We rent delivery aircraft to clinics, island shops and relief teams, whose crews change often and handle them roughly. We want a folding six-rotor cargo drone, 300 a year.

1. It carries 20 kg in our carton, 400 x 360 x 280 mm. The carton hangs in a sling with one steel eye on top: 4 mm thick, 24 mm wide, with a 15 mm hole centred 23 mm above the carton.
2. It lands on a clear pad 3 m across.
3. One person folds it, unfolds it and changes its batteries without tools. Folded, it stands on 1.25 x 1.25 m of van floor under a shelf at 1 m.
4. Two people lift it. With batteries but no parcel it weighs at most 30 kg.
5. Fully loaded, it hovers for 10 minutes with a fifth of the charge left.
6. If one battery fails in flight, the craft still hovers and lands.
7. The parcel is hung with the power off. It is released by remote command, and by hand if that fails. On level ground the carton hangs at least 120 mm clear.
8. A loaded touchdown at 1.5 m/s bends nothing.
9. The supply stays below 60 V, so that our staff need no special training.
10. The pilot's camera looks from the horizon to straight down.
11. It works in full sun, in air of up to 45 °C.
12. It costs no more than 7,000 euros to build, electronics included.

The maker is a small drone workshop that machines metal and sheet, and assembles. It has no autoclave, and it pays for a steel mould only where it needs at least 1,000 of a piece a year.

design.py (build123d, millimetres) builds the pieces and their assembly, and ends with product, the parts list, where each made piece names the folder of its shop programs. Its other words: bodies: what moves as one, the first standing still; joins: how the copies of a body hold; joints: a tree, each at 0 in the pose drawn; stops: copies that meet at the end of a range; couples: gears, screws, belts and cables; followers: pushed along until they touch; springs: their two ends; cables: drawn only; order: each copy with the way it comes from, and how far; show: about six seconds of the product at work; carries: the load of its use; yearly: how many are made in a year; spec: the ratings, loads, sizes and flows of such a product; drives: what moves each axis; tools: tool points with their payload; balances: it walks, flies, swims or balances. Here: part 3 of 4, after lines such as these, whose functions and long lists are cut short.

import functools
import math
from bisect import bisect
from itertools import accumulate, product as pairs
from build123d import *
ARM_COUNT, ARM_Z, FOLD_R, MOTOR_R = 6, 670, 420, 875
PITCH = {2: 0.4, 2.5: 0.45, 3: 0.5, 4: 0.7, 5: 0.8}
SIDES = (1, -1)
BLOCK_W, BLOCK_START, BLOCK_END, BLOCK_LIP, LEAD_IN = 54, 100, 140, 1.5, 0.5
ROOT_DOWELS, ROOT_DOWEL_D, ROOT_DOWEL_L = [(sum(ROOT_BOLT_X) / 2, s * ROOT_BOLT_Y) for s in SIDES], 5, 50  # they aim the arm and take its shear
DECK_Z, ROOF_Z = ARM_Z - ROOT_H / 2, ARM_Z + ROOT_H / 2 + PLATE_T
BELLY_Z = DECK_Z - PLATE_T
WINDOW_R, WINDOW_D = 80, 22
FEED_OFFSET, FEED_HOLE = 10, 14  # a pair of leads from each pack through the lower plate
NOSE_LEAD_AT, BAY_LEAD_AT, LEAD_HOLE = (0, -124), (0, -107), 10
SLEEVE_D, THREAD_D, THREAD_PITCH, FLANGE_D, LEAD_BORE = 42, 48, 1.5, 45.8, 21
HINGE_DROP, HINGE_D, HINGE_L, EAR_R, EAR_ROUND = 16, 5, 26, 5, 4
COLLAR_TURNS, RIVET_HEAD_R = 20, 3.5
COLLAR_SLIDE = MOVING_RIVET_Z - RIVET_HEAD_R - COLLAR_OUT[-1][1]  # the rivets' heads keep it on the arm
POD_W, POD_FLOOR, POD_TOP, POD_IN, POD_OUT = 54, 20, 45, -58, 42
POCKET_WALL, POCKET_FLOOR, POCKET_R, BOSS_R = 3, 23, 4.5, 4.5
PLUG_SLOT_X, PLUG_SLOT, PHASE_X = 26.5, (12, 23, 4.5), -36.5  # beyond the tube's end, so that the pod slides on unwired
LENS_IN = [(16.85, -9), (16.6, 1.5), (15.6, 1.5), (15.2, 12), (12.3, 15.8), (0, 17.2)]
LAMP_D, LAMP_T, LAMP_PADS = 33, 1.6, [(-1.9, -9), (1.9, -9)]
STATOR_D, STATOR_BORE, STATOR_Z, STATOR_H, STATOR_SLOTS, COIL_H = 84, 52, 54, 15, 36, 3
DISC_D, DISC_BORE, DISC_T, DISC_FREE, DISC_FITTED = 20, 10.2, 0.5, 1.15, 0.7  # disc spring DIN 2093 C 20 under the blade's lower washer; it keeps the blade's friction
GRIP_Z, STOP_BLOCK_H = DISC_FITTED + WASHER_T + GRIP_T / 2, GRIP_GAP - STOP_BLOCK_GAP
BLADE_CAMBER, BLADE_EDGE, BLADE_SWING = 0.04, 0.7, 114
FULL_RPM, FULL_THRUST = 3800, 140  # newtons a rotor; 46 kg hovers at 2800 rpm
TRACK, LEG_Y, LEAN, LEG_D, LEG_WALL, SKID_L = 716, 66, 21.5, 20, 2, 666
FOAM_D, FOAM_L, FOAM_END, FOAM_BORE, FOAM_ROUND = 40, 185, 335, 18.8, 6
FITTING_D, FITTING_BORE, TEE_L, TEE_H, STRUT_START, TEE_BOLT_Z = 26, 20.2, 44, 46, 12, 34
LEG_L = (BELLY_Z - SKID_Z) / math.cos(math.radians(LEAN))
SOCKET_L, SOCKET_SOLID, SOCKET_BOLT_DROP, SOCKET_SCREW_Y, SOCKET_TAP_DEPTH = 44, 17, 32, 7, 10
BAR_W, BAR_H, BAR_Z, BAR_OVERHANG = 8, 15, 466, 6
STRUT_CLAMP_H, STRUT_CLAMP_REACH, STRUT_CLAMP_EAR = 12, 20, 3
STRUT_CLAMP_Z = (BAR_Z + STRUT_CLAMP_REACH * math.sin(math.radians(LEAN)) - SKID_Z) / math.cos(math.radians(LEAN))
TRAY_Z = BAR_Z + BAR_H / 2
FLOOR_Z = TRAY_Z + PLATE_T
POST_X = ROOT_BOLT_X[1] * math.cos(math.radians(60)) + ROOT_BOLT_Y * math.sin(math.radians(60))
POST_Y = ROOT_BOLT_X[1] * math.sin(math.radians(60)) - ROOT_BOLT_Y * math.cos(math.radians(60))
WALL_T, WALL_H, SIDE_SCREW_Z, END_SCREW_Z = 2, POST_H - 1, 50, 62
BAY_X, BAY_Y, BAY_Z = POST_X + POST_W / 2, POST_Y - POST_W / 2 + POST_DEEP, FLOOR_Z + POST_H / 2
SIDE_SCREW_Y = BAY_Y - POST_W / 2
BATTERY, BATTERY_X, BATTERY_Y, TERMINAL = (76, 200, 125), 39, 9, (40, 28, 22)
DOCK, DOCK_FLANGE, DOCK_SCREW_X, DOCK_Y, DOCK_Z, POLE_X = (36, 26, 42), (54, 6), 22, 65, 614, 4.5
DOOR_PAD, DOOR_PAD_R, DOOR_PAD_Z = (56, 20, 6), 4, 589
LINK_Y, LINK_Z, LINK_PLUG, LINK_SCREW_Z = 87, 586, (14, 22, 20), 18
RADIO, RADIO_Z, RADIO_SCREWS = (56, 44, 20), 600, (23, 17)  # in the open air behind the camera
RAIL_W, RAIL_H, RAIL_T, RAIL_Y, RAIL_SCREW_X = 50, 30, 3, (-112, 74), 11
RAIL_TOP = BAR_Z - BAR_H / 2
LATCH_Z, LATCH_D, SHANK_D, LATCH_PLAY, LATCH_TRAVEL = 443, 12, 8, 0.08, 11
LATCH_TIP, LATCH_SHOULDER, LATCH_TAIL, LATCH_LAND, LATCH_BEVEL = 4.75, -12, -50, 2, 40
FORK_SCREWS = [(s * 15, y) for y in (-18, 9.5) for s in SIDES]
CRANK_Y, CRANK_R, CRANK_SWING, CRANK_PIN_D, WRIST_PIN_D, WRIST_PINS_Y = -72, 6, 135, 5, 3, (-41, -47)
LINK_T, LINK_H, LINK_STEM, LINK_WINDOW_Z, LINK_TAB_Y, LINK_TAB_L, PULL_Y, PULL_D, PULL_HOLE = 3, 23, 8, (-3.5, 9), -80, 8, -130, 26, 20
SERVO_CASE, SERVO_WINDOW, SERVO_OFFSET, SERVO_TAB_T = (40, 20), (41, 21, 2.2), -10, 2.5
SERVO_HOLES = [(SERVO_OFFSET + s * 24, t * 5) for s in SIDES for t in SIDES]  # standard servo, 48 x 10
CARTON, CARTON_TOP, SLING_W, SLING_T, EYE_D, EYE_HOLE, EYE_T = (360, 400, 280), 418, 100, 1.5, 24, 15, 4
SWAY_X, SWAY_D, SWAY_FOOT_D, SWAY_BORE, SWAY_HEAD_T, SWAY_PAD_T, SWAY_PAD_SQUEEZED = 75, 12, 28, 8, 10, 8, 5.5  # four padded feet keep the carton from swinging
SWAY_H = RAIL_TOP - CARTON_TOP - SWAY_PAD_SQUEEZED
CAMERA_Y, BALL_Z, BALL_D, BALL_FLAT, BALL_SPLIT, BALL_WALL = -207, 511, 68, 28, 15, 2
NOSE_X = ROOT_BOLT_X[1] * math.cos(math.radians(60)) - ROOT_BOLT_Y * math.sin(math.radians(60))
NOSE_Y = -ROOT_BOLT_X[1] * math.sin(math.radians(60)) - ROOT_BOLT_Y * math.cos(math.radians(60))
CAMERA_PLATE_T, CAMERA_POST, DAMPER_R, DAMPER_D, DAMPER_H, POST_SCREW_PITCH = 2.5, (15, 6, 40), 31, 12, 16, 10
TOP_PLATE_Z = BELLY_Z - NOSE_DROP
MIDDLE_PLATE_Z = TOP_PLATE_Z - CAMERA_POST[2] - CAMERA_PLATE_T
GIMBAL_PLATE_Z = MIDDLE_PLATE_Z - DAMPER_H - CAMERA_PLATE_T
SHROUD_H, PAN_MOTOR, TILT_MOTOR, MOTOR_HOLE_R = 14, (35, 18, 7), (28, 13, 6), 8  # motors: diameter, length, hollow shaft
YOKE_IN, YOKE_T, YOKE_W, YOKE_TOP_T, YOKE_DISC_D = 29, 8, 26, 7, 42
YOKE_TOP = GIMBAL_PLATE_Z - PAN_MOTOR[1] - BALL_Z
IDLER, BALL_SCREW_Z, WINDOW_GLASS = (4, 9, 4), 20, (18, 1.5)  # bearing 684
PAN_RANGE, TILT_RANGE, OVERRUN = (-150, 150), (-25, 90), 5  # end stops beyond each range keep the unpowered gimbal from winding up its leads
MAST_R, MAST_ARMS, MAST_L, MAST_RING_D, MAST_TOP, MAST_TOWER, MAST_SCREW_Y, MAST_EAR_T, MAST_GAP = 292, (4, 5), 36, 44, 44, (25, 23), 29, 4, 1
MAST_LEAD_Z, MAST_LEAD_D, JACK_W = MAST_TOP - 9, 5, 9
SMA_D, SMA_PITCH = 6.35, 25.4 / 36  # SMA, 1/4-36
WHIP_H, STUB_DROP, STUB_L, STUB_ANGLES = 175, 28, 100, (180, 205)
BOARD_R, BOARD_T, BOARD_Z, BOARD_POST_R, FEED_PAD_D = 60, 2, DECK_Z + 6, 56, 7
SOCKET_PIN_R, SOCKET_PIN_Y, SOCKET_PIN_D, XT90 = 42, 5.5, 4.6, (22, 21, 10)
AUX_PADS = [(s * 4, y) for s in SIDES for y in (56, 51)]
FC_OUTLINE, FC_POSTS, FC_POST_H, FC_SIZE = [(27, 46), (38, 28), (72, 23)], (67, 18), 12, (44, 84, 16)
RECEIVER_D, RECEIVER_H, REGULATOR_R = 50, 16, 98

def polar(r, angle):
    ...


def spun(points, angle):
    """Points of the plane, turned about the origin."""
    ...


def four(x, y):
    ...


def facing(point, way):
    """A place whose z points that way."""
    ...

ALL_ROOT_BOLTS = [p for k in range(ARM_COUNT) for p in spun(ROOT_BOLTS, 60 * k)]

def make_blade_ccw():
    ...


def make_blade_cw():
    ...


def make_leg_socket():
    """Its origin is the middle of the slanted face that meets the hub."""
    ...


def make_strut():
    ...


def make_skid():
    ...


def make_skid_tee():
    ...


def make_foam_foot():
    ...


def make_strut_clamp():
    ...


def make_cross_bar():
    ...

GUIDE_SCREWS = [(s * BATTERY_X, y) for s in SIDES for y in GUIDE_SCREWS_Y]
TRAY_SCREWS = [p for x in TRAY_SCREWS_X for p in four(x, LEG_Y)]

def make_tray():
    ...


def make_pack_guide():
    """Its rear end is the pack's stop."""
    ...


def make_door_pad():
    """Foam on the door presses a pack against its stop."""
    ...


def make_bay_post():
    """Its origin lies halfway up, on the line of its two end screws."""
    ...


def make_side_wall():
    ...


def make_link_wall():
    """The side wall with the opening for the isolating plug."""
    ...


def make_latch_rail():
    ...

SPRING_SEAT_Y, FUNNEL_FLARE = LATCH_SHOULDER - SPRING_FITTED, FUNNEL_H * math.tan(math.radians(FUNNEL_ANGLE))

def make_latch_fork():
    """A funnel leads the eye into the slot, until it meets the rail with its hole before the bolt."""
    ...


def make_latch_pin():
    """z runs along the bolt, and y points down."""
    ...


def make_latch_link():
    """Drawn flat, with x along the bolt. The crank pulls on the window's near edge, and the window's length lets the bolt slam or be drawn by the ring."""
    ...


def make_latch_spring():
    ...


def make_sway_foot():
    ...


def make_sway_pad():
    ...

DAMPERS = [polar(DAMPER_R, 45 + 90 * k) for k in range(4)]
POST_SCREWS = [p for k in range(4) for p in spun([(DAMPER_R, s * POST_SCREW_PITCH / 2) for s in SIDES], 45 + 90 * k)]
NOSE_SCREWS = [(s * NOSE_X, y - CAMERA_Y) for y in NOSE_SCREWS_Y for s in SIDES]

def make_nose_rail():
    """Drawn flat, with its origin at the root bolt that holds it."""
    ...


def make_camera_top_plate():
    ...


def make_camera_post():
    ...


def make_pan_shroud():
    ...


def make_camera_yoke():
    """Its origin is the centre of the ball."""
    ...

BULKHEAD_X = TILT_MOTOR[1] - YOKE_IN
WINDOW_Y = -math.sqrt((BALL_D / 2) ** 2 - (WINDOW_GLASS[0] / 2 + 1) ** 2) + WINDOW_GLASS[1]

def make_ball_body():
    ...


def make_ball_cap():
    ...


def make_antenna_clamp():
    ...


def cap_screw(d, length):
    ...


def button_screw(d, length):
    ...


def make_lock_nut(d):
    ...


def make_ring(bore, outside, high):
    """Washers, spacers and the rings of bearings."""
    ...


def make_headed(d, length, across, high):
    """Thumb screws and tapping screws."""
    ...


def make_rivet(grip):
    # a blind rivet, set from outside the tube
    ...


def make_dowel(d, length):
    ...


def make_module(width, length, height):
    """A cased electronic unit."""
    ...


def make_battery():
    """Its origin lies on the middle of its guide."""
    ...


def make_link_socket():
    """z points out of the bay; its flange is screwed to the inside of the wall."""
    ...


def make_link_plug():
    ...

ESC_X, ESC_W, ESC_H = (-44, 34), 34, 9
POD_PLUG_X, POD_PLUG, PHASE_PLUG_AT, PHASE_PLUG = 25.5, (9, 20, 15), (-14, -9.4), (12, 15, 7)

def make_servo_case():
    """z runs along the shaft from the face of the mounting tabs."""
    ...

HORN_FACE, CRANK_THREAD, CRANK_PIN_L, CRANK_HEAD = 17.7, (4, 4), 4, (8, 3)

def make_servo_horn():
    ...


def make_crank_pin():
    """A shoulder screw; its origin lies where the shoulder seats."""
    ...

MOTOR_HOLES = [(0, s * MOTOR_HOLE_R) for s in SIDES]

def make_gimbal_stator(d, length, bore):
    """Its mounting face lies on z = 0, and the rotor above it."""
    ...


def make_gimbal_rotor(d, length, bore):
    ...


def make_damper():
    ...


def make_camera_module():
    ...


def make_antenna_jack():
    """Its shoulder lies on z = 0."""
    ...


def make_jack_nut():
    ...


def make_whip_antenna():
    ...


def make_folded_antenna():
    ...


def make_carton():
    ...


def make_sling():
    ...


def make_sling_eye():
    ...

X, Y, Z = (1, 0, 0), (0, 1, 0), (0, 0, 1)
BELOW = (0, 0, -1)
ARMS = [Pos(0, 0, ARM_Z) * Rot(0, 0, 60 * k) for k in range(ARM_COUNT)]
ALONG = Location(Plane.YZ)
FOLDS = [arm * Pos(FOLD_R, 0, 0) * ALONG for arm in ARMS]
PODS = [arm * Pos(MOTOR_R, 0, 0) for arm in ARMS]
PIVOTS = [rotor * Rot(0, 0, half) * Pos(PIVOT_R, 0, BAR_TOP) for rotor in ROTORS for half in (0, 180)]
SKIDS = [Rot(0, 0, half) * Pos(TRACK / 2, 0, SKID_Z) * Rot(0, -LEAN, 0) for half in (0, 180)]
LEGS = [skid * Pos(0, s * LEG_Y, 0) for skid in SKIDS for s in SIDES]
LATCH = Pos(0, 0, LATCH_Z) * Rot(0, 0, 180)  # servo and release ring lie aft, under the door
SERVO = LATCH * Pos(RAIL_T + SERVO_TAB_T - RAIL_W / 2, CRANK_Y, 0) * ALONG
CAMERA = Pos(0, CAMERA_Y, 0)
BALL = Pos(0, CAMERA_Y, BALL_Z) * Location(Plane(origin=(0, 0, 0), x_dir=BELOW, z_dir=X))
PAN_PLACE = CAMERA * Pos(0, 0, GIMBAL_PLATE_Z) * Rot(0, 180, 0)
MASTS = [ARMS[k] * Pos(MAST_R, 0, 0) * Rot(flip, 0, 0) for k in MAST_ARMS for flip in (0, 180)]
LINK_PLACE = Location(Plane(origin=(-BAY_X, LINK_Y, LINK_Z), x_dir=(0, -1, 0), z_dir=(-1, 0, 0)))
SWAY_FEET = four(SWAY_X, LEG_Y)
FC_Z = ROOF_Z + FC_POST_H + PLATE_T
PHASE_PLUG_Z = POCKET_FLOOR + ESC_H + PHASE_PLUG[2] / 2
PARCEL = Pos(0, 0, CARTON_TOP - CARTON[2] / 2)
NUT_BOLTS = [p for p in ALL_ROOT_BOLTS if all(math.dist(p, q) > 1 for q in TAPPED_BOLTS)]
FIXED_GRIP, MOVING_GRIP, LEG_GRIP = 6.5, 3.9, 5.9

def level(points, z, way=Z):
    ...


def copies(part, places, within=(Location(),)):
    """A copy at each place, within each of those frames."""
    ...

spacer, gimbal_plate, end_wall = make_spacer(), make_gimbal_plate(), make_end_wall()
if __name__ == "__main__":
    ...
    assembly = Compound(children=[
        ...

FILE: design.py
        *copies(make_blade_ccw(), [Pos(0, 0, GRIP_Z)], [p for n, p in enumerate(PIVOTS) if n // 2 % 2 == 0]),  # Blade CCW
        *copies(make_blade_cw(), [Pos(0, 0, GRIP_Z)], [p for n, p in enumerate(PIVOTS) if n // 2 % 2 == 1]),  # Blade CW

        *copies(make_skid(), SKIDS),  # Skid
        *copies(make_foam_foot(), [facing((0, s * (FOAM_END - FOAM_L), 0), (0, s, 0)) for s in SIDES], SKIDS),  # Foam foot
        *copies(make_skid_tee(), LEGS),  # Skid tee
        *copies(make_strut(), [Pos(0, 0, STRUT_START)], LEGS),  # Strut
        *copies(make_leg_socket(), [Pos(0, 0, LEG_L)], LEGS),  # Leg socket
        *copies(make_strut_clamp(), [Pos(0, 0, STRUT_CLAMP_Z)], LEGS),  # Strut clamp
        *copies(make_rivet(LEG_GRIP), [facing((FITTING_D / 2, 0, z), X) for z in (0, STRUT_CLAMP_Z)], LEGS),  # Leg rivet
        *copies(button_screw(4, 32), [facing((0, -r, z), (0, -1, 0)) for r, z in ((FITTING_D / 2 - 0.2, TEE_BOLT_Z), (FITTING_D / 2, LEG_L - SOCKET_BOLT_DROP))], LEGS),  # Strut bolt
        *copies(make_lock_nut(4), [facing((0, r, z), Y) for r, z in ((FITTING_D / 2 - 0.2, TEE_BOLT_Z), (FITTING_D / 2, LEG_L - SOCKET_BOLT_DROP))], LEGS),  # Strut nut
        *copies(button_screw(4, 20), [facing((-STRUT_CLAMP_REACH, -BAR_W / 2 - 0.1 - STRUT_CLAMP_EAR, STRUT_CLAMP_Z), (0, -1, 0))], LEGS),  # Bar bolt
        *copies(make_lock_nut(4), [facing((-STRUT_CLAMP_REACH, BAR_W / 2 + 0.1 + STRUT_CLAMP_EAR, STRUT_CLAMP_Z), Y)], LEGS),  # Bar nut
        *copies(make_cross_bar(), [Pos(0, s * LEG_Y, BAR_Z) for s in SIDES]),  # Cross bar

        Pos(0, 0, TRAY_Z) * make_tray(),  # Tray-1
        *copies(button_screw(4, 12), level(TRAY_SCREWS, FLOOR_Z) + level(four(POST_X, POST_Y), TRAY_Z, BELOW)),  # Tray screw
        *copies(make_bay_post(), [Pos(x, y, BAY_Z) * Rot(0, 0, 0 if y > 0 else 180) for x, y in four(POST_X, POST_Y)]),  # Bay post
        Pos(BAY_X, 0, BAY_Z) * ALONG * make_side_wall(),  # Side wall-1
        Rot(0, 0, 180) * Pos(BAY_X, 0, BAY_Z) * ALONG * make_link_wall(),  # Link wall-1
        *copies(end_wall, [Rot(0, 0, quarter) * Pos(BAY_Y, 0, BAY_Z) * ALONG for quarter in (270, 90)]),  # End wall
        *copies(button_screw(3, 6), [facing((s * (BAY_X + WALL_T), y, BAY_Z + z), (s, 0, 0)) for s in SIDES for y, z in four(SIDE_SCREW_Y, SIDE_SCREW_Z)]
                + [facing((x, -BAY_Y - WALL_T, BAY_Z + z), (0, -1, 0)) for x, z in four(POST_X, END_SCREW_Z)]),  # Wall screw
        *copies(make_headed(3, 8, 12, 2.5), [facing((x, BAY_Y + WALL_T, BAY_Z + z), Y) for x, z in four(POST_X, END_SCREW_Z)]),  # Door screw
        *copies(make_door_pad(), [Pos(s * BATTERY_X, BAY_Y, DOOR_PAD_Z) * Location(Plane.XZ) for s in SIDES]),  # Door pad
        *copies(make_pack_guide(), [Pos(s * BATTERY_X, 0, FLOOR_Z) for s in SIDES]),  # Pack guide
        *copies(button_screw(4, 8), level(GUIDE_SCREWS, TRAY_Z, BELOW)),  # Guide screw
        *copies(make_battery(), [Pos(s * BATTERY_X, 0, FLOOR_Z) for s in SIDES]),  # Battery
        LINK_PLACE * make_link_socket(),  # Link socket-1
        *copies(button_screw(3, 6), level([(0, s * LINK_SCREW_Z) for s in SIDES], WALL_T), [LINK_PLACE]),  # Socket screw
        LINK_PLACE * make_link_plug(),  # Isolating plug-1

        LATCH * make_latch_rail(),  # Latch rail-1
        *copies(button_screw(4, 12), level(four(RAIL_SCREW_X, LEG_Y), RAIL_TOP - RAIL_T, BELOW)),  # Rail screw
        LATCH * make_latch_fork(),  # Latch fork-1
        *copies(cap_screw(3, 8), level(FORK_SCREWS, RAIL_TOP - LATCH_Z), [LATCH]),  # Fork screw
        LATCH * Rot(-90, 0, 0) * make_latch_pin(),  # Latch pin-1
        LATCH * facing((0, SPRING_SEAT_Y, 0), Y) * make_latch_spring(),  # Latch spring-1
        *copies(make_dowel(WRIST_PIN_D, SHANK_D), [facing((-SHANK_D / 2, y, 0), X) for y in WRIST_PINS_Y], [LATCH]),  # Wrist pin
        LATCH * Pos(-LINK_T / 2, 0, 0) * ALONG * make_latch_link(),  # Latch link-1
        SERVO * make_servo_case(),  # Servo case-1
        SERVO * make_servo_horn(),  # Servo horn-1
        SERVO * Pos(CRANK_R, 0, HORN_FACE) * make_crank_pin(),  # Crank pin-1
        *copies(button_screw(3, 10), level(SERVO_HOLES, 0), [SERVO]),  # Servo screw
        *copies(make_lock_nut(3), level(SERVO_HOLES, -SERVO_TAB_T - RAIL_T, BELOW), [SERVO]),  # Servo nut
        *copies(make_sway_foot(), level(SWAY_FEET, RAIL_TOP - SWAY_H)),  # Sway foot
        *copies(cap_screw(4, 20), level(SWAY_FEET, RAIL_TOP - SWAY_HEAD_T, BELOW)),  # Sway screw
        *copies(make_sway_pad(), level(SWAY_FEET, RAIL_TOP - SWAY_H - SWAY_PAD_T)),  # Sway pad
        PARCEL * make_carton(),  # Carton-1
        PARCEL * make_sling(),  # Sling-1
        Pos(0, 0, CARTON_TOP + SLING_T) * make_sling_eye(),  # Sling eye-1

        *copies(make_nose_rail(), [Pos(s * NOSE_X, NOSE_Y, BELLY_Z) * ALONG for s in SIDES]),  # Nose rail
        CAMERA * Pos(0, 0, TOP_PLATE_Z) * make_camera_top_plate(),  # Camera top plate-1
        *copies(button_screw(3, 8), level(POST_SCREWS, TOP_PLATE_Z + CAMERA_PLATE_T), [CAMERA]),  # Post screw
        *copies(button_screw(3, 8), level(NOSE_SCREWS, TOP_PLATE_Z + CAMERA_PLATE_T), [CAMERA]),  # Nose screw
        *copies(make_camera_post(), [Rot(0, 0, 45 + 90 * k) * Pos(DAMPER_R, 0, TOP_PLATE_Z - CAMERA_POST[2]) for k in range(4)], [CAMERA]),  # Camera post
        *copies(gimbal_plate, [Pos(0, 0, z) for z in (MIDDLE_PLATE_Z, GIMBAL_PLATE_Z)], [CAMERA]),  # Gimbal plate
        CAMERA * Pos(0, 0, MIDDLE_PLATE_Z + CAMERA_PLATE_T) * make_module(38, 38, 26),  # Gimbal controller-1
        *copies(make_damper(), level(DAMPERS, MIDDLE_PLATE_Z - DAMPER_H), [CAMERA]),  # Damper
        CAMERA * Pos(0, 0, GIMBAL_PLATE_Z) * make_pan_shroud(),  # Pan shroud-1
        *copies(cap_screw(3, 16), level(DAMPERS, GIMBAL_PLATE_Z - 7.5, BELOW), [CAMERA]),  # Damper screw
        PAN_PLACE * make_gimbal_stator(*PAN_MOTOR),  # Pan stator-1
        PAN_PLACE * make_gimbal_rotor(*PAN_MOTOR),  # Pan rotor-1
        *copies(button_screw(2.5, 6), level(MOTOR_HOLES, -CAMERA_PLATE_T, BELOW), [PAN_PLACE]),  # Pan screw
        Pos(0, CAMERA_Y, BALL_Z) * make_camera_yoke(),  # Camera yoke-1
        *copies(button_screw(2.5, 8), [*[PAN_PLACE * p for p in level(MOTOR_HOLES, PAN_MOTOR[1] + 5)], *[BALL * p for p in level(MOTOR_HOLES, -YOKE_IN - 5, BELOW)]]),  # Yoke screw
        BALL * Pos(0, 0, -YOKE_IN) * make_gimbal_stator(*TILT_MOTOR),  # Tilt stator-1
        BALL * Pos(0, 0, -YOKE_IN) * make_gimbal_rotor(*TILT_MOTOR),  # Tilt rotor-1
        *copies(button_screw(2.5, 5), level(MOTOR_HOLES, BULKHEAD_X + 1.5), [BALL]),  # Tilt screw
        BALL * make_ball_body(),  # Ball body-1
        BALL * make_ball_cap(),  # Ball cap-1
        *copies(make_headed(2.2, 9.5, 4.2, 1.8), level([(s * BALL_SCREW_Z, 0) for s in SIDES], BALL_SPLIT + 3.5), [BALL]),  # Ball screw
        BALL * make_camera_module(),  # Camera module-1
        BALL * facing((0, WINDOW_Y, 0), (0, -1, 0)) * make_ring(0, *WINDOW_GLASS),  # Camera window-1
        BALL * Pos(0, 0, BALL_FLAT - IDLER[2]) * make_ring(5.9, *IDLER[1:]),  # Idler outer ring-1
        BALL * Pos(0, 0, BALL_FLAT - IDLER[2]) * make_ring(IDLER[0], 5.6, IDLER[2]),  # Idler inner ring-1
        BALL * Pos(0, 0, BALL_FLAT - IDLER[2]) * make_dowel(IDLER[0], 12),  # Idler pin-1

        *copies(make_antenna_clamp(), MASTS),  # Antenna clamp
        *copies(cap_screw(3, 14), level([(0, s * MAST_SCREW_Y) for s in SIDES], MAST_GAP / 2 + MAST_EAR_T), MASTS[::2]),  # Mast screw
        *copies(make_lock_nut(3), level([(0, s * MAST_SCREW_Y) for s in SIDES], MAST_GAP / 2 + MAST_EAR_T), MASTS[1::2]),  # Mast nut
        *copies(make_antenna_jack(), [Pos(0, 0, MAST_TOP - 3)], MASTS),  # Antenna jack
        *copies(make_jack_nut(), [Pos(0, 0, MAST_TOP)], MASTS),  # Jack nut
        *copies(make_whip_antenna(), [Pos(0, 0, MAST_TOP + 3)], MASTS[::2]),  # Whip antenna
        *copies(make_folded_antenna(), [mast * Pos(0, 0, MAST_TOP + 3) * Rot(0, 0, -angle) for mast, angle in zip(MASTS[1::2], STUB_ANGLES)]),  # Folded antenna
    ])


# ======== Product

def n(piece, first=1, count=1):
    """The names of a run of copies."""
    return [f"{piece}-{first + i}" for i in range(count)]


def of(k, *pieces, each=1):
    """The copies of those pieces on arm k, or on whatever else has each of them."""
    return [name for piece in pieces for name in n(piece, k * each + 1, each)]


def spot(place, *point):
    return [round(v, 3) for v in (place * Pos(*point)).position]


def way(place, *direction):
    return [round(v, 5) for v in ((place * Pos(*direction)).position - place.position).normalized()]


def made(piece, material, finish, **more):
    return {piece: {"folder": piece.lower().replace(" ", "_"), "material": material, "finish": finish, **more}}


def bought(piece, name, finish=None, material=None, grams=None, **more):
    given = {"finish": finish, "material": material, "grams": grams}
    return {piece: {"bought": name, **{key: value for key, value in given.items() if value}, **more}}


def thread(male, d, start, end, pitch=None):
    return {"male": male, "d": d, "pitch": pitch or PITCH[d], "from": list(start), "to": list(end)}


def put(names, direction=Z, travel=40, place=Location()):
    return {"put": names if isinstance(names, list) else [names], "from": way(place, *direction), "travel": travel}


def group(name, *steps):
    return {"group": name, "steps": [{"put": [step]} if isinstance(step, str) else step for step in steps]}


ALU, HARD_ALU, STAINLESS = "aluminium 6061-T6", "aluminium 7075-T6", "stainless steel 303"
PHENOLIC = "phenolic laminate"
CARBON = "carbon fibre"  # bought as cured sheet, with fibres in four directions
CARBON_MOULDING = "PA6-GF30"
BLACK, WEAVE, MATT = "#17181a anodised", "#232426 plastic", "#1d1d1f plastic"
STEEL, DARK = "stainless steel", "blackened steel"
MOTOR = "frameless outrunner motor 84 x 15, 36 slots, 42 poles, 48 V 2500 W, 100 rpm/V"
LATCH_SERVO = "servo 40 x 20, 12 V 30 W, 4 N m, 180 degrees"
EVERY_ARM = range(ARM_COUNT)
BLADES = [name for k in EVERY_ARM for name in of(k // 2, "Blade CW" if k % 2 else "Blade CCW", each=2)]

PIECES = {
    **made("Lower plate", PHENOLIC, WEAVE), **made("Upper plate", CARBON, WEAVE), **made("Controller plate", PHENOLIC, WEAVE),
    **made("Arm root", CARBON_MOULDING, "#2e2f31 plastic"), **made("Root block", ALU, BLACK), **made("Spacer", ALU, "aluminium"),
    **made("Canopy", "ASA", "#151517 plastic"), **made("Canopy cleat", ALU, "aluminium"), **made("Rim cushion", "foam", "dark grey foam"),
    **made("Power board", "FR4", "green"), **made("Lamp board", "FR4", "white"),
    **made("Fixed sleeve", HARD_ALU, BLACK, threads=[thread(True, THREAD_D, (0, 0, 0), (0, 0, -18), THREAD_PITCH)]),
    **made("Lock collar", ALU, BLACK, threads=[thread(False, THREAD_D, (0, 0, -19), (0, 0, -4), THREAD_PITCH)]),
    **made("Moving sleeve", HARD_ALU, BLACK),
    **made("Pod body", ALU, BLACK), **made("Pod lid", ALU, BLACK), **made("Capacitor cap", ALU, BLACK), **made("Lens", "PC", "#eeeaf4 plastic"),
    **made("Motor base", ALU, BLACK), **made("Motor shaft", STAINLESS, STEEL), **made("Bearing spacer", STAINLESS, STEEL), **made("Bell shim", "stainless steel 304", STEEL),
    **made("Motor bell", ALU, BLACK), **made("Bell cover", ALU, BLACK), **made("Propeller hub", ALU, BLACK), **made("Hub plate", ALU, BLACK),
    **made("Blade bush", STAINLESS, STEEL), **made("Blade CCW", CARBON_MOULDING, "#5f5d62 plastic"), **made("Blade CW", CARBON_MOULDING, "#5f5d62 plastic"),
    **made("Skid", HARD_ALU, BLACK), **made("Strut", HARD_ALU, BLACK), **made("Foam foot", "foam", "#2a2a2b foam"), **made("Skid tee", "PA6-GF30", MATT),
    **made("Leg socket", ALU, BLACK), **made("Strut clamp", ALU, BLACK), **made("Cross bar", HARD_ALU, BLACK),
    **made("Tray", PHENOLIC, WEAVE), **made("Bay post", ALU, BLACK), **made("Side wall", PHENOLIC, WEAVE), **made("Link wall", PHENOLIC, WEAVE), **made("End wall", PHENOLIC, WEAVE),
    **made("Latch rail", ALU, BLACK), **made("Latch fork", ALU, BLACK), **made("Latch pin", STAINLESS, "dark grey plastic"), **made("Latch link", "stainless steel 420", DARK),
    **made("Latch spring", "stainless steel 304", STEEL), **made("Sway foot", ALU, BLACK), **made("Sway pad", "foam", "#2a2a2b foam"),
    **made("Pack guide", ALU, BLACK), **made("Door pad", "foam", "#2a2a2b foam"),
    **made("Nose rail", ALU, BLACK), **made("Camera top plate", PHENOLIC, WEAVE), **made("Gimbal plate", PHENOLIC, WEAVE), **made("Camera post", ALU, BLACK),
    **made("Pan shroud", "PA12", MATT), **made("Camera yoke", "PA12", MATT), **made("Ball body", "PA12", MATT), **made("Ball cap", "PA12", MATT), **made("Antenna clamp", "PA6-GF30", MATT),

    **bought("Hub bolt", "ISO4762 M4x55", STEEL), **bought("Hub nut", "ISO10511 M4", STEEL), **bought("Canopy screw", "ISO7380 M3x8", STEEL),
    **bought("Board screw", "ISO7380 M3x16", STEEL), **bought("Board nut", "ISO10511 M3", STEEL), **bought("Controller screw", "ISO7380 M3x8", STEEL),
    **bought("Root dowel", f"ISO2338 {ROOT_DOWEL_D}x{ROOT_DOWEL_L}", STEEL), **bought("Hinge pin", "ISO2338 5x26", STEEL), **bought("Collar ring", "ORING 39x1.5"),
    **bought("Root rivet", f"RIVET 4x{FIXED_GRIP}", STEEL), **bought("Tube rivet", f"RIVET 4x{MOVING_GRIP}", STEEL), **bought("Leg rivet", f"RIVET 4x{LEG_GRIP}", STEEL),
    **bought("Clamp screw", "ISO4762 M3x18", STEEL), **bought("Clamp nut", "ISO10511 M3", STEEL), **bought("Key screw", "ISO7380 M3x6", STEEL),
    **bought("Cap screw", "ISO7380 M3x25", STEEL), **bought("Lid screw", "ISO7380 M3x8", STEEL), **bought("Motor screw", "ISO7380 M4x10", STEEL),
    **bought("Bearing outer ring", "BEARING 6901"), **bought("Bearing inner ring", "BEARING 6901"),
    **bought("Shaft screw", "ISO7380 M5x10", STEEL), **bought("Propeller screw", "ISO7380 M4x20", STEEL), **bought("Blade bolt", "ISO4762 M5x22", STEEL), **bought("Blade nut", "ISO7040 M5", DARK),
    **bought("Strut bolt", "ISO7380 M4x32", DARK), **bought("Strut nut", "ISO10511 M4", DARK), **bought("Bar bolt", "ISO7380 M4x20", STEEL), **bought("Bar nut", "ISO10511 M4", DARK),
    **bought("Tray screw", "ISO7380 M4x12", STEEL), **bought("Wall screw", "ISO7380 M3x6", DARK), **bought("Rail screw", "ISO7380 M4x12", STEEL), **bought("Fork screw", "ISO4762 M3x8", STEEL),
    **bought("Wrist pin", "ISO2338 3x8"), **bought("Servo screw", "ISO7380 M3x10", STEEL), **bought("Servo nut", "ISO10511 M3", STEEL),
    **bought("Post screw", "ISO7380 M3x8", STEEL), **bought("Nose screw", "ISO7380 M3x8", DARK), **bought("Damper screw", "ISO4762 M3x16", STEEL),
    **bought("Pan screw", "ISO7380 M2.5x6", STEEL), **bought("Yoke screw", "ISO7380 M2.5x8", STEEL), **bought("Tilt screw", "ISO7380 M2.5x5", STEEL), **bought("Ball screw", "TAPPING 2.2x9.5", DARK),
    **bought("Idler outer ring", "BEARING 684"), **bought("Idler inner ring", "BEARING 684"), **bought("Idler pin", "ISO2338 4x12"),
    **bought("Mast screw", "ISO4762 M3x14", STEEL), **bought("Mast nut", "ISO10511 M3", STEEL),
    **bought("Dock screw", "ISO7380 M4x8", STEEL), **bought("Guide screw", "ISO7380 M4x8", STEEL), **bought("Sway screw", "ISO4762 M4x20", STEEL),
    **bought("Radio screw", "ISO7380 M3x6", STEEL), **bought("Socket screw", "ISO7380 M3x6", DARK),
    **bought("Root spar", "roll-wrapped carbon fibre tube 34 x 30, cut to length", WEAVE, "carbon fibre", 95),
    **bought("Arm tube", "roll-wrapped carbon fibre tube 38 x 35, cut to length", "#2e2f31 plastic", "carbon fibre", 119),
    **bought("Shaft washer", "large washer ISO 7093, M5", STEEL, "steel", 1.5),
    **bought("Disc spring", f"disc spring DIN 2093 C 20, {DISC_D} x {DISC_BORE} x {DISC_T}, {DISC_FREE} mm free, 230 N as fitted", STEEL, "stainless spring steel 301", 0.9),
    **bought("Blade washer", "thrust washer 10.2 x 20 x 0.5", "white plastic", "PTFE", 0.3), **bought("Board post", "insulating spacer 3.2 x 6 x 6", "white plastic", "PA6", 0.2),
    **bought("Grommet", "grommet for a 14 hole in 3 mm", "black rubber", "rubber", 1), **bought("Lead grommet", "grommet for a 10 hole in 3 mm", "black rubber", "rubber", 0.5),
    **bought("Window grommet", "grommet for a 22 hole in 3 mm", "black rubber", "rubber", 1.5),
    **bought("Door screw", "knurled thumb screw DIN 653, M3 x 8", STEEL, "steel", 3, threads=[thread(True, 3, (0, 0, 0), (0, 0, -8))]),
    **bought("Controller post", "hexagon standoff M3 x 12", "aluminium", "aluminium", 0.6, threads=[thread(False, 3, (0, 0, 0), (0, 0, FC_POST_H))]),
    **bought("Power socket", "XT90 socket for a board, 90 A", "yellow plastic", "PA6", 9), **bought("Power plug", "XT90 plug, 90 A", "yellow plastic", "PA6", 8),
    **bought("Pod plug", "keyed right-angle plug, two poles of 70 A and signal pins", "black plastic", "PA6", 7), **bought("Phase plug", "keyed three-pole motor plug, 70 A", "yellow plastic", "PA6", 5),
    **bought("Flight controller", "flight controller with gyros, accelerometers, barometer, CAN and voltage input, 5 V 3 W", "#d9661f paint", "aluminium", 75),
    **bought("Satellite receiver", "satellite receiver with compass, 5 V 0.5 W", "white plastic", "ABS", 45),
    **bought("Radio", "control and video radio with finned case, fan and four antenna ports, 12 V 8 W", BLACK, "aluminium", 85, threads=[thread(False, 3, (x, y, 0), (x, y, 6)) for x, y in four(*RADIO_SCREWS)]),
    **bought("Regulator 5 V", "step-down regulator, 60 V in, 5.3 V 6 A out, fused", "grey paint", "aluminium", 30),
    **bought("Regulator 12 V", "step-down regulator, 60 V in, 12 V 6 A out, fused", "grey paint", "aluminium", 30),
    **bought("Speed controller", "potted sensorless motor controller 60 V 80 A with a 12 V lamp output", "#2b4a7a plastic", "aluminium", 105),
    **bought("Stator", MOTOR, "copper", "steel", 320),
    **bought("Magnet ring", MOTOR, "steel", "steel", 115),
    **bought("Battery", "slide-in lithium polymer pack 12S 44.4 V 15 Ah 25C with 175 A fuse, soft-start switch, protection, thermistor and CAN", "#1d1d1f plastic", "plastic", 3950),

    **bought("Battery plug", "keyed floating blind-mate battery plug, two poles of 250 A and signal pins", "black plastic", "PA6", 75,
             threads=[thread(False, 4, (s * DOCK_SCREW_X, 0, 0), (s * DOCK_SCREW_X, 0, -DOCK_FLANGE[1])) for s in SIDES]),
    **bought("Link socket", "two-pole panel socket, 4 mm, 60 V 30 A", "black plastic", "PA6", 12, threads=[thread(False, 3, (0, s * LINK_SCREW_Z, 0), (0, s * LINK_SCREW_Z, -5)) for s in SIDES]),
    **bought("Isolating plug", "link plug, 4 mm, 60 V 30 A", "#c8241c plastic", "PA6", 12),
    **bought("Servo case", LATCH_SERVO, "black plastic", "aluminium", 78), **bought("Servo horn", LATCH_SERVO, "aluminium", "aluminium", 4, threads=[thread(False, CRANK_THREAD[0], (CRANK_R, 0, HORN_FACE), (CRANK_R, 0, 13))]),
    **bought("Crank pin", "hardened shoulder screw 5 x 4, M4", DARK, "steel", 2, threads=[thread(True, CRANK_THREAD[0], (0, 0, 0), (0, 0, -CRANK_THREAD[1]))]),
    **bought("Gimbal controller", "gimbal controller and video encoder, 12 V 6 W", BLACK, "aluminium", 55),
    **bought("Damper", "rubber bobbin mount 12 x 16, M3", "#6b1420 rubber", "rubber", 5, threads=[thread(True, 3, (0, 0, DAMPER_H), (0, 0, DAMPER_H + 8)), thread(False, 3, (0, 0, 0), (0, 0, 7))]),
    **{piece: entry for axis, (d, length, _), grams in (("Pan", PAN_MOTOR, 24), ("Tilt", TILT_MOTOR, 13)) for part, start, end in (("stator", 0, 4.5), ("rotor", length, length - 5))
       for piece, entry in bought(f"{axis} {part}", f"hollow-shaft gimbal motor {d} x {length} with encoder, 12 V 5 W", BLACK, "aluminium", grams,
                                  threads=[thread(False, 2.5, (x, y, start), (x, y, end)) for x, y in MOTOR_HOLES]).items()},
    **bought("Camera module", "4K camera module with inertial sensor, 5 V 1.5 W", "black plastic", "plastic", 28), **bought("Camera window", "window glass 18 x 1.5", "clear", "glass", 1),
    **bought("Antenna jack", "SMA bulkhead jack, right angle", "brass", "brass", 5, threads=[thread(True, SMA_D, (0, 0, 11), (0, 0, 0), SMA_PITCH)]),
    **bought("Jack nut", "SMA nut 1/4-36", "brass", "brass", 1, threads=[thread(False, SMA_D, (0, 0, 0), (0, 0, 3), SMA_PITCH)]),
    **bought("Whip antenna", "2.4 GHz blade antenna, SMA", "#303034 plastic", "ABS", 18, threads=[thread(False, SMA_D, (0, 0, 0), (0, 0, 5.5), SMA_PITCH)]),
    **bought("Folded antenna", "2.4 GHz right-angle antenna, SMA", MATT, "ABS", 12, threads=[thread(False, SMA_D, (0, 0, 0), (0, 0, 5.5), SMA_PITCH)]),
    **bought("Carton", "corrugated carton 400 x 360 x 280", "#ecc184 paint", "card", 550, prop=True),
    **bought("Sling", "parcel sling with lifting eye, 50 kg", "#d0953f fabric", "fabric", 160, prop=True), **bought("Sling eye", "parcel sling with lifting eye, 50 kg", STEEL, "stainless steel", 58, prop=True),
}

BODIES, JOINTS, JOINS, DRIVES, STOPS, COUPLES = {"frame": ["Lower plate-1"]}, [], [], [], [], []
for k in EVERY_ARM:
    arm, collar, rotor = f"arm {k + 1}", f"collar {k + 1}", f"rotor {k + 1}"
    BODIES[arm] = (of(k, "Moving sleeve", "Collar ring", "Arm tube", "Pod body", "Speed controller", "Pod plug", "Phase plug", "Capacitor cap", "Pod lid", "Lens", "Lamp board", "Motor base", "Stator", "Lead grommet")
                   + of(k, "Tube rivet", "Cap screw", "Bearing outer ring", each=2) + of(k, "Clamp screw", "Clamp nut", each=3) + of(k, "Key screw", "Lid screw", "Motor screw", each=4))
    BODIES[collar] = of(k, "Lock collar")
    BODIES[rotor] = (of(k, "Motor bell", "Motor shaft", "Bearing spacer", "Bell shim", "Magnet ring", "Shaft washer", "Shaft screw", "Bell cover", "Propeller hub", "Hub plate")
                     + of(k, "Bearing inner ring", "Blade bush", "Disc spring", "Blade bolt", "Blade nut", each=2) + of(k, "Propeller screw", "Blade washer", each=4))
    JOINTS += [
        {"name": f"fold {k + 1}", "type": "hinge", "on": "frame", "moves": arm, "at": spot(FOLDS[k], 0, -HINGE_DROP, 0), "axis": way(ARMS[k], *Y), "range": [0, 90],
         "after": {f"lock {k + 1}.turn": 360 * COLLAR_TURNS}, "holds_by": of(k, "Lock collar", "Fixed sleeve")},
        {"name": f"lock {k + 1}", "type": "turn-slide", "on": arm, "moves": collar, "at": spot(FOLDS[k], 0, 0, 0), "axis": way(ARMS[k], *X),
         "range": {"turn": [0, 360 * COLLAR_SLIDE / THREAD_PITCH], "slide": [0, COLLAR_SLIDE]}, "holds_by": of(k, "Collar ring", "Lock collar")},
        {"name": rotor, "type": "hinge", "on": arm, "moves": rotor, "at": spot(PODS[k], 0, 0, STATOR_Z), "axis": [0, 0, -1 if k % 2 else 1]},
    ]
    STOPS += [{"joint": f"fold {k + 1}", "at": at, "between": of(k, "Moving sleeve", "Fixed sleeve")} for at in (0, 90)]
    COUPLES.append({"follows": f"lock {k + 1}.slide", "drive": f"lock {k + 1}.turn", "ratio": THREAD_PITCH / 360, "between": of(k, "Lock collar", "Fixed sleeve")})
    DRIVES.append({"joint": rotor, "by": of(k, "Stator", "Magnet ring"), "rated": 4, "peak": 6, "speed": 6 * FULL_RPM})
    for b in (2 * k, 2 * k + 1):
        BODIES[f"blade {b + 1}"] = [BLADES[b]]
        JOINTS.append({"name": f"blade {b + 1}", "type": "hinge", "on": rotor, "moves": f"blade {b + 1}", "at": spot(PIVOTS[b], 0, 0, GRIP_Z), "axis": list(Z),
                       "range": [-BLADE_SWING, BLADE_SWING], "holds_by": [f"Blade washer-{2 * b + 2}", BLADES[b]]})
    JOINS += [[*of(k, a, b), how] for a, b, how in (
        ("Root spar", "Root block", "glue"), ("Arm root", "Root spar", "glue"), ("Arm root", "Root block", "glue"), ("Fixed sleeve", "Root spar", "glue"),
        ("Hinge pin", "Fixed sleeve", "press"), ("Arm tube", "Moving sleeve", "glue"), ("Pod body", "Arm tube", "clamp"),
        ("Speed controller", "Pod body", "glue"), ("Lamp board", "Lens", "glue"), ("Stator", "Motor base", "glue"), ("Magnet ring", "Motor bell", "glue"))]
    JOINS += [[*of(k, a, b), "press"] for a, b in (("Power plug", "Power socket"), ("Pod plug", "Speed controller"), ("Phase plug", "Speed controller"))]  # plugged in and held by sprung contacts
    JOINS += [[f"Power socket-{k + 1}", "Power board-1", "solder"], [f"Rim cushion-{k + 1}", "Lower plate-1", "glue"]]
    JOINS += [[ring, f"Motor base-{k + 1}", "press"] for ring in of(k, "Bearing outer ring", each=2)]
    JOINS += [[*of(k, "Shaft screw", "Motor shaft"), "glue"], *[[screw, f"Motor bell-{k + 1}", "glue"] for screw in of(k, "Propeller screw", each=4)]]  # thread locker
    JOINS += [[dowel, f"Root block-{k + 1}", "press"] for dowel in of(k, "Root dowel", each=2)]

BODIES |= {
    "pan": ["Camera yoke-1", "Pan rotor-1", "Tilt stator-1", "Idler pin-1", "Idler inner ring-1", *n("Yoke screw", 1, 4)],
    "ball": ["Ball body-1", "Ball cap-1", "Tilt rotor-1", "Camera module-1", "Camera window-1", "Idler outer ring-1", *n("Tilt screw", 1, 2), *n("Ball screw", 1, 2)],
    "crank": ["Servo horn-1", "Crank pin-1"], "pin": ["Latch pin-1", "Latch link-1", *n("Wrist pin", 1, 2)], "parcel": ["Carton-1", "Sling-1", "Sling eye-1"],
}
PARCEL_DROP = CARTON_TOP - CARTON[2] - SLING_T
JOINTS += [
    {"name": "pan", "type": "hinge", "on": "frame", "moves": "pan", "at": [0, CAMERA_Y, GIMBAL_PLATE_Z - 9], "axis": list(Z), "range": list(PAN_RANGE)},
    {"name": "tilt", "type": "hinge", "on": "pan", "moves": "ball", "at": [0, CAMERA_Y, BALL_Z], "axis": list(X), "range": list(TILT_RANGE)},
    {"name": "latch", "type": "hinge", "on": "frame", "moves": "crank", "at": spot(SERVO, 0, 0, 7), "axis": way(SERVO, *Z), "range": [0, CRANK_SWING]},
    {"name": "pin", "type": "slide", "on": "frame", "moves": "pin", "at": spot(LATCH, 0, LATCH_SHOULDER, 0), "axis": list(Y), "range": [0, LATCH_TRAVEL]},
    {"name": "parcel", "type": "slide", "on": "frame", "moves": "parcel", "at": [0, 0, LATCH_Z], "axis": list(BELOW), "range": [0, PARCEL_DROP], "after": {"latch": CRANK_SWING},
     "comes_out": True, "holds_by": "load"},
]
STOPS += [{"joint": "pin", "at": 0, "between": ["Latch link-1", "Latch fork-1"]}]
DRIVES += [
    {"joint": "pan", "by": ["Pan stator-1", "Pan rotor-1"], "rated": 0.05, "peak": 0.1, "speed": 90},
    {"joint": "tilt", "by": ["Tilt stator-1", "Tilt rotor-1"], "rated": 0.025, "peak": 0.05, "speed": 90},
    {"joint": "latch", "by": ["Servo case-1", "Servo horn-1"], "rated": 2.4, "peak": 4, "speed": 300},
]
JOINS += [
    *[[cleat, "Canopy-1", "glue"] for cleat in n("Canopy cleat", 1, 2)],
    # these five units sit on double-sided foam tape and peel off
    ["Flight controller-1", "Controller plate-1", "glue"], ["Satellite receiver-1", "Flight controller-1", "glue"], ["Gimbal controller-1", "Gimbal plate-1", "glue"],
    *[[f"{unit}-1", "Upper plate-1", "glue"] for unit in ("Regulator 5 V", "Regulator 12 V")],
    *[[f"Foam foot-{i + 1}", f"Skid-{i // 2 + 1}", "press"] for i in range(4)],
    *[[*of(i, "Battery plug", "Battery"), "press"] for i in range(2)], ["Isolating plug-1", "Link socket-1", "press"],  # plugged in
    *[[pad, "End wall-2", "glue"] for pad in n("Door pad", 1, 2)], *[[*of(i, "Sway pad", "Sway foot"), "glue"] for i in range(4)],
    ["Crank pin-1", "Servo horn-1", "glue"], *[[pin, "Latch pin-1", "press"] for pin in n("Wrist pin", 1, 2)],
    ["Camera module-1", "Ball body-1", "glue"], ["Camera window-1", "Ball body-1", "glue"], ["Idler outer ring-1", "Ball cap-1", "glue"],
    ["Idler pin-1", "Camera yoke-1", "glue"], ["Idler inner ring-1", "Idler pin-1", "press"],
]


def arm_steps(k):
    """One arm, from its motor to its root."""
    arm, out, inward = ARMS[k], X, (-1, 0, 0)
    rings = list(zip(of(k, "Bearing outer ring", each=2), of(k, "Bearing inner ring", each=2)))
    keys, lid_screws = of(k, "Key screw", each=4), of(k, "Lid screw", each=4)
    rivets = lambda piece: [put(name, (0, 0, s), 20) for name, s in zip(of(k, piece, each=2), SIDES)]
    return [
        # bell and magnet ring are balanced together, with putty in the bell's windows, to 2 g mm
        group(f"bell {k + 1}", *of(k, "Motor bell"), put(of(k, "Magnet ring"), BELOW)),
        group(f"motor {k + 1}", *of(k, "Motor base"), put(list(rings[0]), BELOW), put(of(k, "Bearing spacer")), put(list(rings[1])), put(of(k, "Motor shaft"), BELOW, 50),
              put(of(k, "Stator")), put(of(k, "Bell shim")), put(f"@bell {k + 1}"), put(of(k, "Shaft washer")), put(of(k, "Shaft screw")),
              group(f"lid {k + 1}", *of(k, "Pod lid"), put(of(k, "Lead grommet"))), put(f"@lid {k + 1}", BELOW), put(of(k, "Motor screw", each=4), BELOW)),
        group(f"lamp {k + 1}", *of(k, "Lens"), put(of(k, "Lamp board"), inward, 30, arm)),
        # the motor's leads have a loop of slack, so that their plug is set with the lid held up
        group(f"pod {k + 1}", *of(k, "Pod body"), put(of(k, "Speed controller")), put(of(k, "Capacitor cap"), inward, 30, arm), put(of(k, "Cap screw", each=2), inward, 30, arm),
              put(of(k, "Phase plug"), out, 10, arm), put(f"@motor {k + 1}"), put(lid_screws[2:], out, 15, arm), put(lid_screws[:2])),
        group(f"arm {k + 1}", *of(k, "Root block"), put(of(k, "Root dowel", each=2), Z, 55), put(of(k, "Root spar"), out, 50, arm), put(of(k, "Arm root"), out, 280, arm),
              put(of(k, "Fixed sleeve"), out, 50, arm), *rivets("Root rivet"),
              put(of(k, "Moving sleeve"), out, 20, arm), put(of(k, "Hinge pin"), Y, 50, arm), put(of(k, "Collar ring"), out, 70, arm), put(of(k, "Lock collar"), out, 110, arm),
              put(of(k, "Arm tube"), out, 70, arm), *rivets("Tube rivet"),
              # the leads are drawn through the arm, slim plug first, and plugged in through the lamp's opening once the pod is on
              put(f"@pod {k + 1}", out, 120, arm), {"put": of(k, "Pod plug"), "path": [[0, 0, -14], [round(45 * v, 2) for v in way(arm, *out)]]},
              put(f"@lamp {k + 1}", out, 30, arm), put(keys[::2], Y, 15, arm), put(keys[1::2], (0, -1, 0), 15, arm),
              put(of(k, "Clamp screw", each=3), Y, 25, arm), put(of(k, "Clamp nut", each=3), (0, -1, 0), 15, arm)),
    ]


def propeller_steps(k):
    """Blades go on in pairs that are matched to 5 g mm about the shaft; their bolts, class A2-70, are drawn tight on the bushes with 3.5 N m."""
    washers = of(k, "Blade washer", each=4)
    return [put(of(k, "Bell cover")), put(of(k, "Propeller hub")), put(of(k, "Propeller screw", each=4)), put(of(k, "Blade bush", each=2)), put(of(k, "Disc spring", each=2)),
            put(washers[::2]), put(BLADES[2 * k:2 * k + 2]), put(washers[1::2]), put(of(k, "Hub plate")),
            *[put(f"Blade nut-{b + 1}", X, 30, PIVOTS[b]) for b in (2 * k, 2 * k + 1)], put(of(k, "Blade bolt", each=2))]


def leg_steps(side):
    """One skid with its two struts."""
    skid, fore, aft = SKIDS[side], Y, (0, -1, 0)
    legs = (2 * side, 2 * side + 1)
    both = lambda piece, each=1, index=0: [of(i, piece, each=each)[index] for i in legs]
    bolts = [step for i, index in pairs(legs, (0, 1)) for step in (put(of(i, "Strut bolt", each=2)[index], aft, 40, skid), put(of(i, "Strut nut", each=2)[index], fore, 15, skid))]
    return group(f"leg {side + 1}", f"Skid-{side + 1}", *[put(of(i, piece), direction, 340, skid) for piece in ("Skid tee", "Foam foot") for i, direction in zip(legs, (fore, aft))],
                 put(both("Leg rivet", 2), X, 20, skid), put(both("Strut"), Z, 50, skid), put(both("Strut clamp"), Z, 200, skid), put(both("Leg rivet", 2, 1), X, 20, skid),
                 put(both("Leg socket"), Z, 40, skid), *bolts)


def mast_steps(i):
    up = Z if i % 2 == 0 else BELOW
    return [group(f"mast {i + 1}", f"Antenna clamp-{i + 1}", put(of(i, "Antenna jack"), BELOW, 60, MASTS[i]), put(of(i, "Jack nut"), up)), put(f"@mast {i + 1}", up)]


LEFT, AHEAD, BOLTS = (-1, 0, 0), (0, -1, 0), len(ALL_ROOT_BOLTS)
ORDER = [
    *[step for k in EVERY_ARM for step in arm_steps(k)],
    {"put": ["Lower plate-1"]}, put(n("Grommet", 1, 4) + n("Lead grommet", 7, 2)), put(n("Battery plug", 1, 2), BELOW), put(n("Dock screw", 1, 4)), put(n("Rim cushion", 1, 6)),
    group("power", "Power board-1", put(n("Power socket", 1, 6))), put(n("Board post", 1, 4)), put("@power"), put(n("Board screw", 1, 4)), put(n("Board nut", 1, 4), BELOW),
    *[put(f"@arm {k + 1}", Z, 60) for k in EVERY_ARM], *[put(of(k, "Power plug"), X, 15, ARMS[k]) for k in EVERY_ARM], put(n("Spacer", 1, 8), Z, 50),
    group("deck", "Upper plate-1", put(["Lead grommet-9", *n("Window grommet", 1, 6)]), put(n("Controller post", 1, 4)), put(n("Controller screw", 5, 4), BELOW), put("Controller plate-1"), put(n("Controller screw", 1, 4)),
          put(["Flight controller-1", "Regulator 5 V-1", "Regulator 12 V-1"]), put("Satellite receiver-1")),
    put("@deck"), put(n("Hub bolt", 1, len(NUT_BOLTS)), Z, 60), put(n("Hub nut", 1, len(NUT_BOLTS)), BELOW),
    group("latch", "Latch rail-1", put("Latch fork-1", BELOW), put(n("Fork screw", 1, 4)), put("Latch spring-1", AHEAD, 55), put("Latch pin-1", AHEAD, 70)),
    group("front wall", "End wall-1", put("Radio-1", AHEAD), put(n("Radio screw", 1, 4), Y, 15)),
    group("link wall", "Link wall-1", put("Link socket-1", X), put(n("Socket screw", 1, 2), LEFT, 15)),
    group("cargo deck", "Tray-1", put("Lead grommet-10"), put(n("Pack guide", 1, 2)), put(n("Guide screw", 1, 6), BELOW), put(n("Cross bar", 1, 2), BELOW), put(n("Tray screw", 1, 8)),
          put("@latch", BELOW), put(n("Rail screw", 1, 4), BELOW),
          put(["Servo case-1", "Servo horn-1"], LEFT, 60), put(n("Servo screw", 1, 4), LEFT), put(n("Servo nut", 1, 4), X),
          put("Latch link-1", BELOW, 45), put([*n("Wrist pin", 1, 2), "Crank pin-1"], LEFT, 15),
          put(n("Sway foot", 1, 4), BELOW), put(n("Sway screw", 1, 4), BELOW, 50), put(n("Sway pad", 1, 4), BELOW),
          put(n("Bay post", 1, 4)), put(n("Tray screw", 9, 4), BELOW), put("Side wall-1", Z, 180), put(n("Wall screw", 1, 4), X),
          put("@link wall", Z, 180), put(n("Wall screw", 5, 4), LEFT), put("@front wall", AHEAD), put(n("Wall screw", 9, 4), AHEAD)),
    put("@cargo deck", BELOW), put(n("Hub bolt", len(NUT_BOLTS) + 1, 4), Z, 60),
    leg_steps(0), put("@leg 1", X, 60), leg_steps(1), put("@leg 2", LEFT, 60), put(n("Hub bolt", BOLTS + 1, 8), Z, 60),
    *[step for i in range(4) for step in (put(of(i, "Bar bolt"), AHEAD, 25, LEGS[i]), put(of(i, "Bar nut"), Y, 15, LEGS[i]))],
    put(n("Nose rail", 1, 2), BELOW), put(n("Hub bolt", len(NUT_BOLTS) + 5, 2), Z, 60),
    group("ball", "Ball body-1", put(["Tilt stator-1", "Tilt rotor-1"], LEFT), put(n("Tilt screw", 1, 2), X), put("Camera module-1", X, 50), put("Camera window-1", AHEAD)),
    # the pin is pressed into the loose bearing, whose inner ring lies on the anvil
    group("idler", {"put": ["Idler outer ring-1", "Idler inner ring-1"]}, put("Idler pin-1", X)),
    group("ball cap", "Ball cap-1", put("@idler", X)),
    group("gimbal", "Gimbal plate-2", put(["Pan stator-1", "Pan rotor-1"], BELOW), put(n("Pan screw", 1, 2)), put("Pan shroud-1", BELOW), put("Camera yoke-1", BELOW), put(n("Yoke screw", 1, 2), BELOW)),
    group("camera", "Camera top plate-1", put(n("Camera post", 1, 4), BELOW), put(n("Post screw", 1, 8)), group("shelf", "Gimbal plate-1", put("Gimbal controller-1")), put("@shelf", BELOW),
          put(n("Damper", 1, 4), BELOW), put("@gimbal", BELOW), put(n("Damper screw", 1, 4), BELOW),
          # the cap's pin enters the yoke from inside, and the ball slides up beside the cap; the pin's epoxy cures after the screws are tight, so that no bearing is pulled
          {"put": ["@ball cap"], "path": [[-10, 0, 0], [0, 0, -70]]}, put("@ball", BELOW, 70), put(n("Yoke screw", 3, 2), LEFT), put(n("Ball screw", 1, 2), X)),
    put("@camera", AHEAD, 90), put(n("Nose screw", 1, 4), Z, 9),
    group("canopy", "Canopy-1", put(n("Canopy cleat", 1, 2), BELOW)), put("@canopy", Z, 110), put(n("Canopy screw", 1, 4), BELOW, 15),
    *[step for i in range(4) for step in mast_steps(i)], put(n("Mast screw", 1, 4)), put(n("Mast nut", 1, 4), BELOW), put(n("Whip antenna", 1, 2)), put(n("Folded antenna", 1, 2), BELOW, 10),
    *[step for k in EVERY_ARM for step in propeller_steps(k)],
    put(n("Battery", 1, 2), Y, 220), group("door", "End wall-2", put(n("Door pad", 1, 2), AHEAD)),
    {"put": ["@door"], "path": [[0, 15, 0], [0, 0, -5], [0, 40, 0]]}, put(n("Door screw", 1, 4), Y, 15),
    # the parcel goes on with the power off: its eye pushes the bolt aside
    group("parcel", "Carton-1", {"put": ["Sling-1"], "in_place": "tied"}, put("Sling eye-1")),
    {"put": ["@parcel"], "path": [[0, 0, -40], [0, -450, 0]], "aside": {name: [0, 9, 0] for name in BODIES["pin"]}},
    put("Isolating plug-1", LEFT, 15),
]


def lead(d, colour, *points, place=Location(), body="frame"):
    """A cable through points (x, y, z, direction) of that place; a name among them changes the body."""
    through = []
    for point in points:
        if isinstance(point, str):
            body = point
        else:
            through.append([body, spot(place, *point[:3]), way(place, *point[3])])
    return {"d": d, "finish": f"{colour} rubber", "through": through}


BUNDLE_R, SLACK_R, SLACK_PITCH, BATTERY_LEAD_D, FEED_BEND_R, PHASE_LANES = 3.3, 11, 120, 8.3, 33, (16.8, 10, 13.4)


def through_arm(k, angle):
    """One lead of the bundle, through the fold; two loose turns in the tube pay out the 30 mm that folding takes."""
    y, z = polar(BUNDLE_R, angle)
    turns = [(FOLD_R + SLACK_PITCH * (1 + i / 4), *polar(SLACK_R, angle + 90 * i), (SLACK_PITCH, *polar(2 * math.pi * SLACK_R, angle + 90 * i + 90))) for i in range(9)]
    return [(FOLD_R - 70, y, z, X), (FOLD_R - 8, y, z, X), f"arm {k + 1}", (FOLD_R + 12, y, z, X), (FOLD_R + 75, y, z, X), *turns, (MOTOR_R - 45, y, z, X)]


def phase_lead(k, index):
    """From the winding down through the lid, and in a loose loop over the controller to its plug."""
    x, y = polar(1.85, 90 + 120 * index)
    lane, z = PHASE_LANES[index], POCKET_FLOOR + ESC_H + 2.4
    dx, dy = polar(POD_TOP - z, 2 * lane)
    return lead(3.2, "black", (PHASE_X + x, y, STATOR_Z - COIL_H, BELOW), (PHASE_X + x, y, POD_TOP, BELOW), (PHASE_X + x + dx, y + dy, z, (dx, dy, 0)), (8, 4 + lane, z, X),
                (8 + lane, 4, z, (0, -1, 0)), (8, 4 - lane, z + 0.5, LEFT), (PHASE_PLUG_AT[0] + PHASE_PLUG[0], 4 - lane, PHASE_PLUG_Z, LEFT), place=PODS[k], body=f"arm {k + 1}")


def arm_leads(k):
    arm, body, plug_z = ARMS[k], f"arm {k + 1}", BOARD_Z + BOARD_T + XT90[2] / 2 - ARM_Z
    port, port_z, plug_x = FC_SIZE[0] / 2 / abs(polar(1, 60 * k)[0]), FC_Z + 8 - ARM_Z, MOTOR_R + POD_PLUG_X - POD_PLUG[0] / 2
    power = [lead(5, colour, (SOCKET_PIN_R + XT90[0] + 10, s * SOCKET_PIN_Y, plug_z, X), (BLOCK_START, s * 2.8, -5, X), *through_arm(k, 270 + s * 60),
                  (plug_x, s * 5, 11.5, X), place=arm) for s, colour in zip(SIDES, ("red", "black"))]
    signal = lead(3, "white", (port, 0, port_z, X), (66, 0, port_z, X), (78, 0, port_z - 12, BELOW), (78, 0, 19, BELOW), (90, 0, 7, X), *through_arm(k, 90), (plug_x, 0, 14, X), place=arm)
    lamp = [lead(1.2, colour, (31.2, y, POCKET_FLOOR, BELOW), (31.2, y, z + 6, BELOW), (37.2, y, z, X), (POD_OUT + LENS_IN[1][1] - LAMP_T, y, z, X), place=PODS[k], body=body)
            for (y, z), colour in zip(LAMP_PADS, ("red", "black"))]
    return [*power, signal, *[phase_lead(k, index) for index in range(3)], *lamp]


def feed_lead(side, outer):
    """From a pack's plug forward and up to the power board, side by side with its return."""
    x, y = side * (BATTERY_X + outer * POLE_X), DOCK_Y - DOCK[1] / 2
    pad_x, pad_y, heading = side * FEED_OFFSET, -outer * FEED_OFFSET, polar(1, 270 - side * (33.5 - 2.5 * outer))
    return lead(BATTERY_LEAD_D, "red" if side * outer > 0 else "black", (x, y, DOCK_Z, AHEAD), (pad_x - FEED_BEND_R * heading[0], pad_y - FEED_BEND_R * heading[1], DOCK_Z, (*heading, 0)),
                (pad_x, pad_y, DOCK_Z + FEED_BEND_R, Z), (pad_x, pad_y, BOARD_Z, Z))


def antenna_lead(side, upper):
    """From the radio, over a nose rail and out along a front root."""
    arm, up = ARMS[MAST_ARMS[side > 0]], 1 if upper else -1
    x, y = side * (12 + 2 * up), -BAY_Y - WALL_T - 6
    cable = lead(1.2, "black", (x, y, RADIO_Z + RADIO[1] / 2, Z), (x + side * 8, y - 14, BELLY_Z - 8 + up, (side, -0.9, 0.2)))
    sweep = [(160, -side * 36, -29, (1, side * 0.3, 0.2)), (196, -side * 27, -6, (1, side * 0.3, 0.9)), (232, -side * 14, 24, (1, side * 0.5, 0.6))] if upper else [(160, -side * 38, -31.5, (1, side * 0.4, 0))]
    cable["through"] += lead(1.2, "black", *sweep, (MAST_R - 24, 0, up * MAST_LEAD_Z, X), (MAST_R - 4.5, 0, up * MAST_LEAD_Z, X), place=arm)["through"]
    return cable


def regulator_lead(side, index, colour):
    """From the power board up through a rear window."""
    x, y = AUX_PADS[2 * (side < 0) + index]
    wx, wy = polar(WINDOW_R, 60)
    wx, wy = side * (wx + 4.5 + 1.5 * index), wy - 1 - 3 * index
    ex, ey = spun([(REGULATOR_R - 14 - 4 * index, 12.5)], 30)[0]
    return lead(1.8, colour, (x, y, BOARD_Z + BOARD_T, Z), (x + side * 9, y + 1.5, 673 - index, (side, 0.2, 0)), (wx - side * 11, wy - 4, 673 - index, (side, 0.4, 0)), (wx, wy, 686, Z), (wx, wy, ROOF_Z, Z),
                (side * ex, ey, ROOF_Z + 8, (side * 0.6, -0.8, 0)))


def servo_lead(index, colour):
    """From the flight controller down through the hub and the bay to the latch."""
    d = 1.3 * (index - 1)
    return lead(1.2, colour, (d - 17, -FC_SIZE[1] / 2, FC_Z + 6, AHEAD), (d - 32, -58, FC_Z + 4, (-0.3, -1, -0.4)), (d - 34, -70, ROOF_Z, BELOW), (d - 20, -88, 678, (0.6, -0.8, -0.3)),
                (-1.8, BAY_LEAD_AT[1] + d, 655, BELOW), (-1.8, BAY_LEAD_AT[1] + d, TRAY_Z - 4, BELOW), (4, BAY_LEAD_AT[1] + d, TRAY_Z - 10, X), (26, BAY_LEAD_AT[1] + d, TRAY_Z - 10, X),
                (40 - d, -93, 461, (0, 1, -0.3)), (40 - d, -LEG_Y, RAIL_TOP - 6, (0, 1, -0.2)), (40 - d, 0, LATCH_Z + 2, (0, 1, -0.05)), (40 - d, -CRANK_Y - SERVO_OFFSET - SERVO_CASE[0] / 2, LATCH_Z, Y))


def yoke_lead(d, y, *end):
    """From the gimbal controller through the pan motor's shaft and down the yoke's groove."""
    top = BALL_Z + YOKE_TOP
    return lead(d, "black", (0, y, MIDDLE_PLATE_Z + CAMERA_PLATE_T, BELOW), (0, y, GIMBAL_PLATE_Z - 4, BELOW), "pan", (0, y, top + 2, BELOW), (-6, y, top - 4, LEFT),
                (-19.5, y, top - 4, LEFT), (-32.5, y, top - 17, BELOW), *end, place=CAMERA)


FC_PORT_Z, DATA_Z, FC_FRONT = FC_Z + 5, BELLY_Z - 14, -FC_SIZE[1] / 2
VIDEO_X, VIDEO_Y, RADIO_TOP = 6, -BAY_Y - WALL_T - 6, RADIO_Z + RADIO[1] / 2  # the video lead's port on the radio
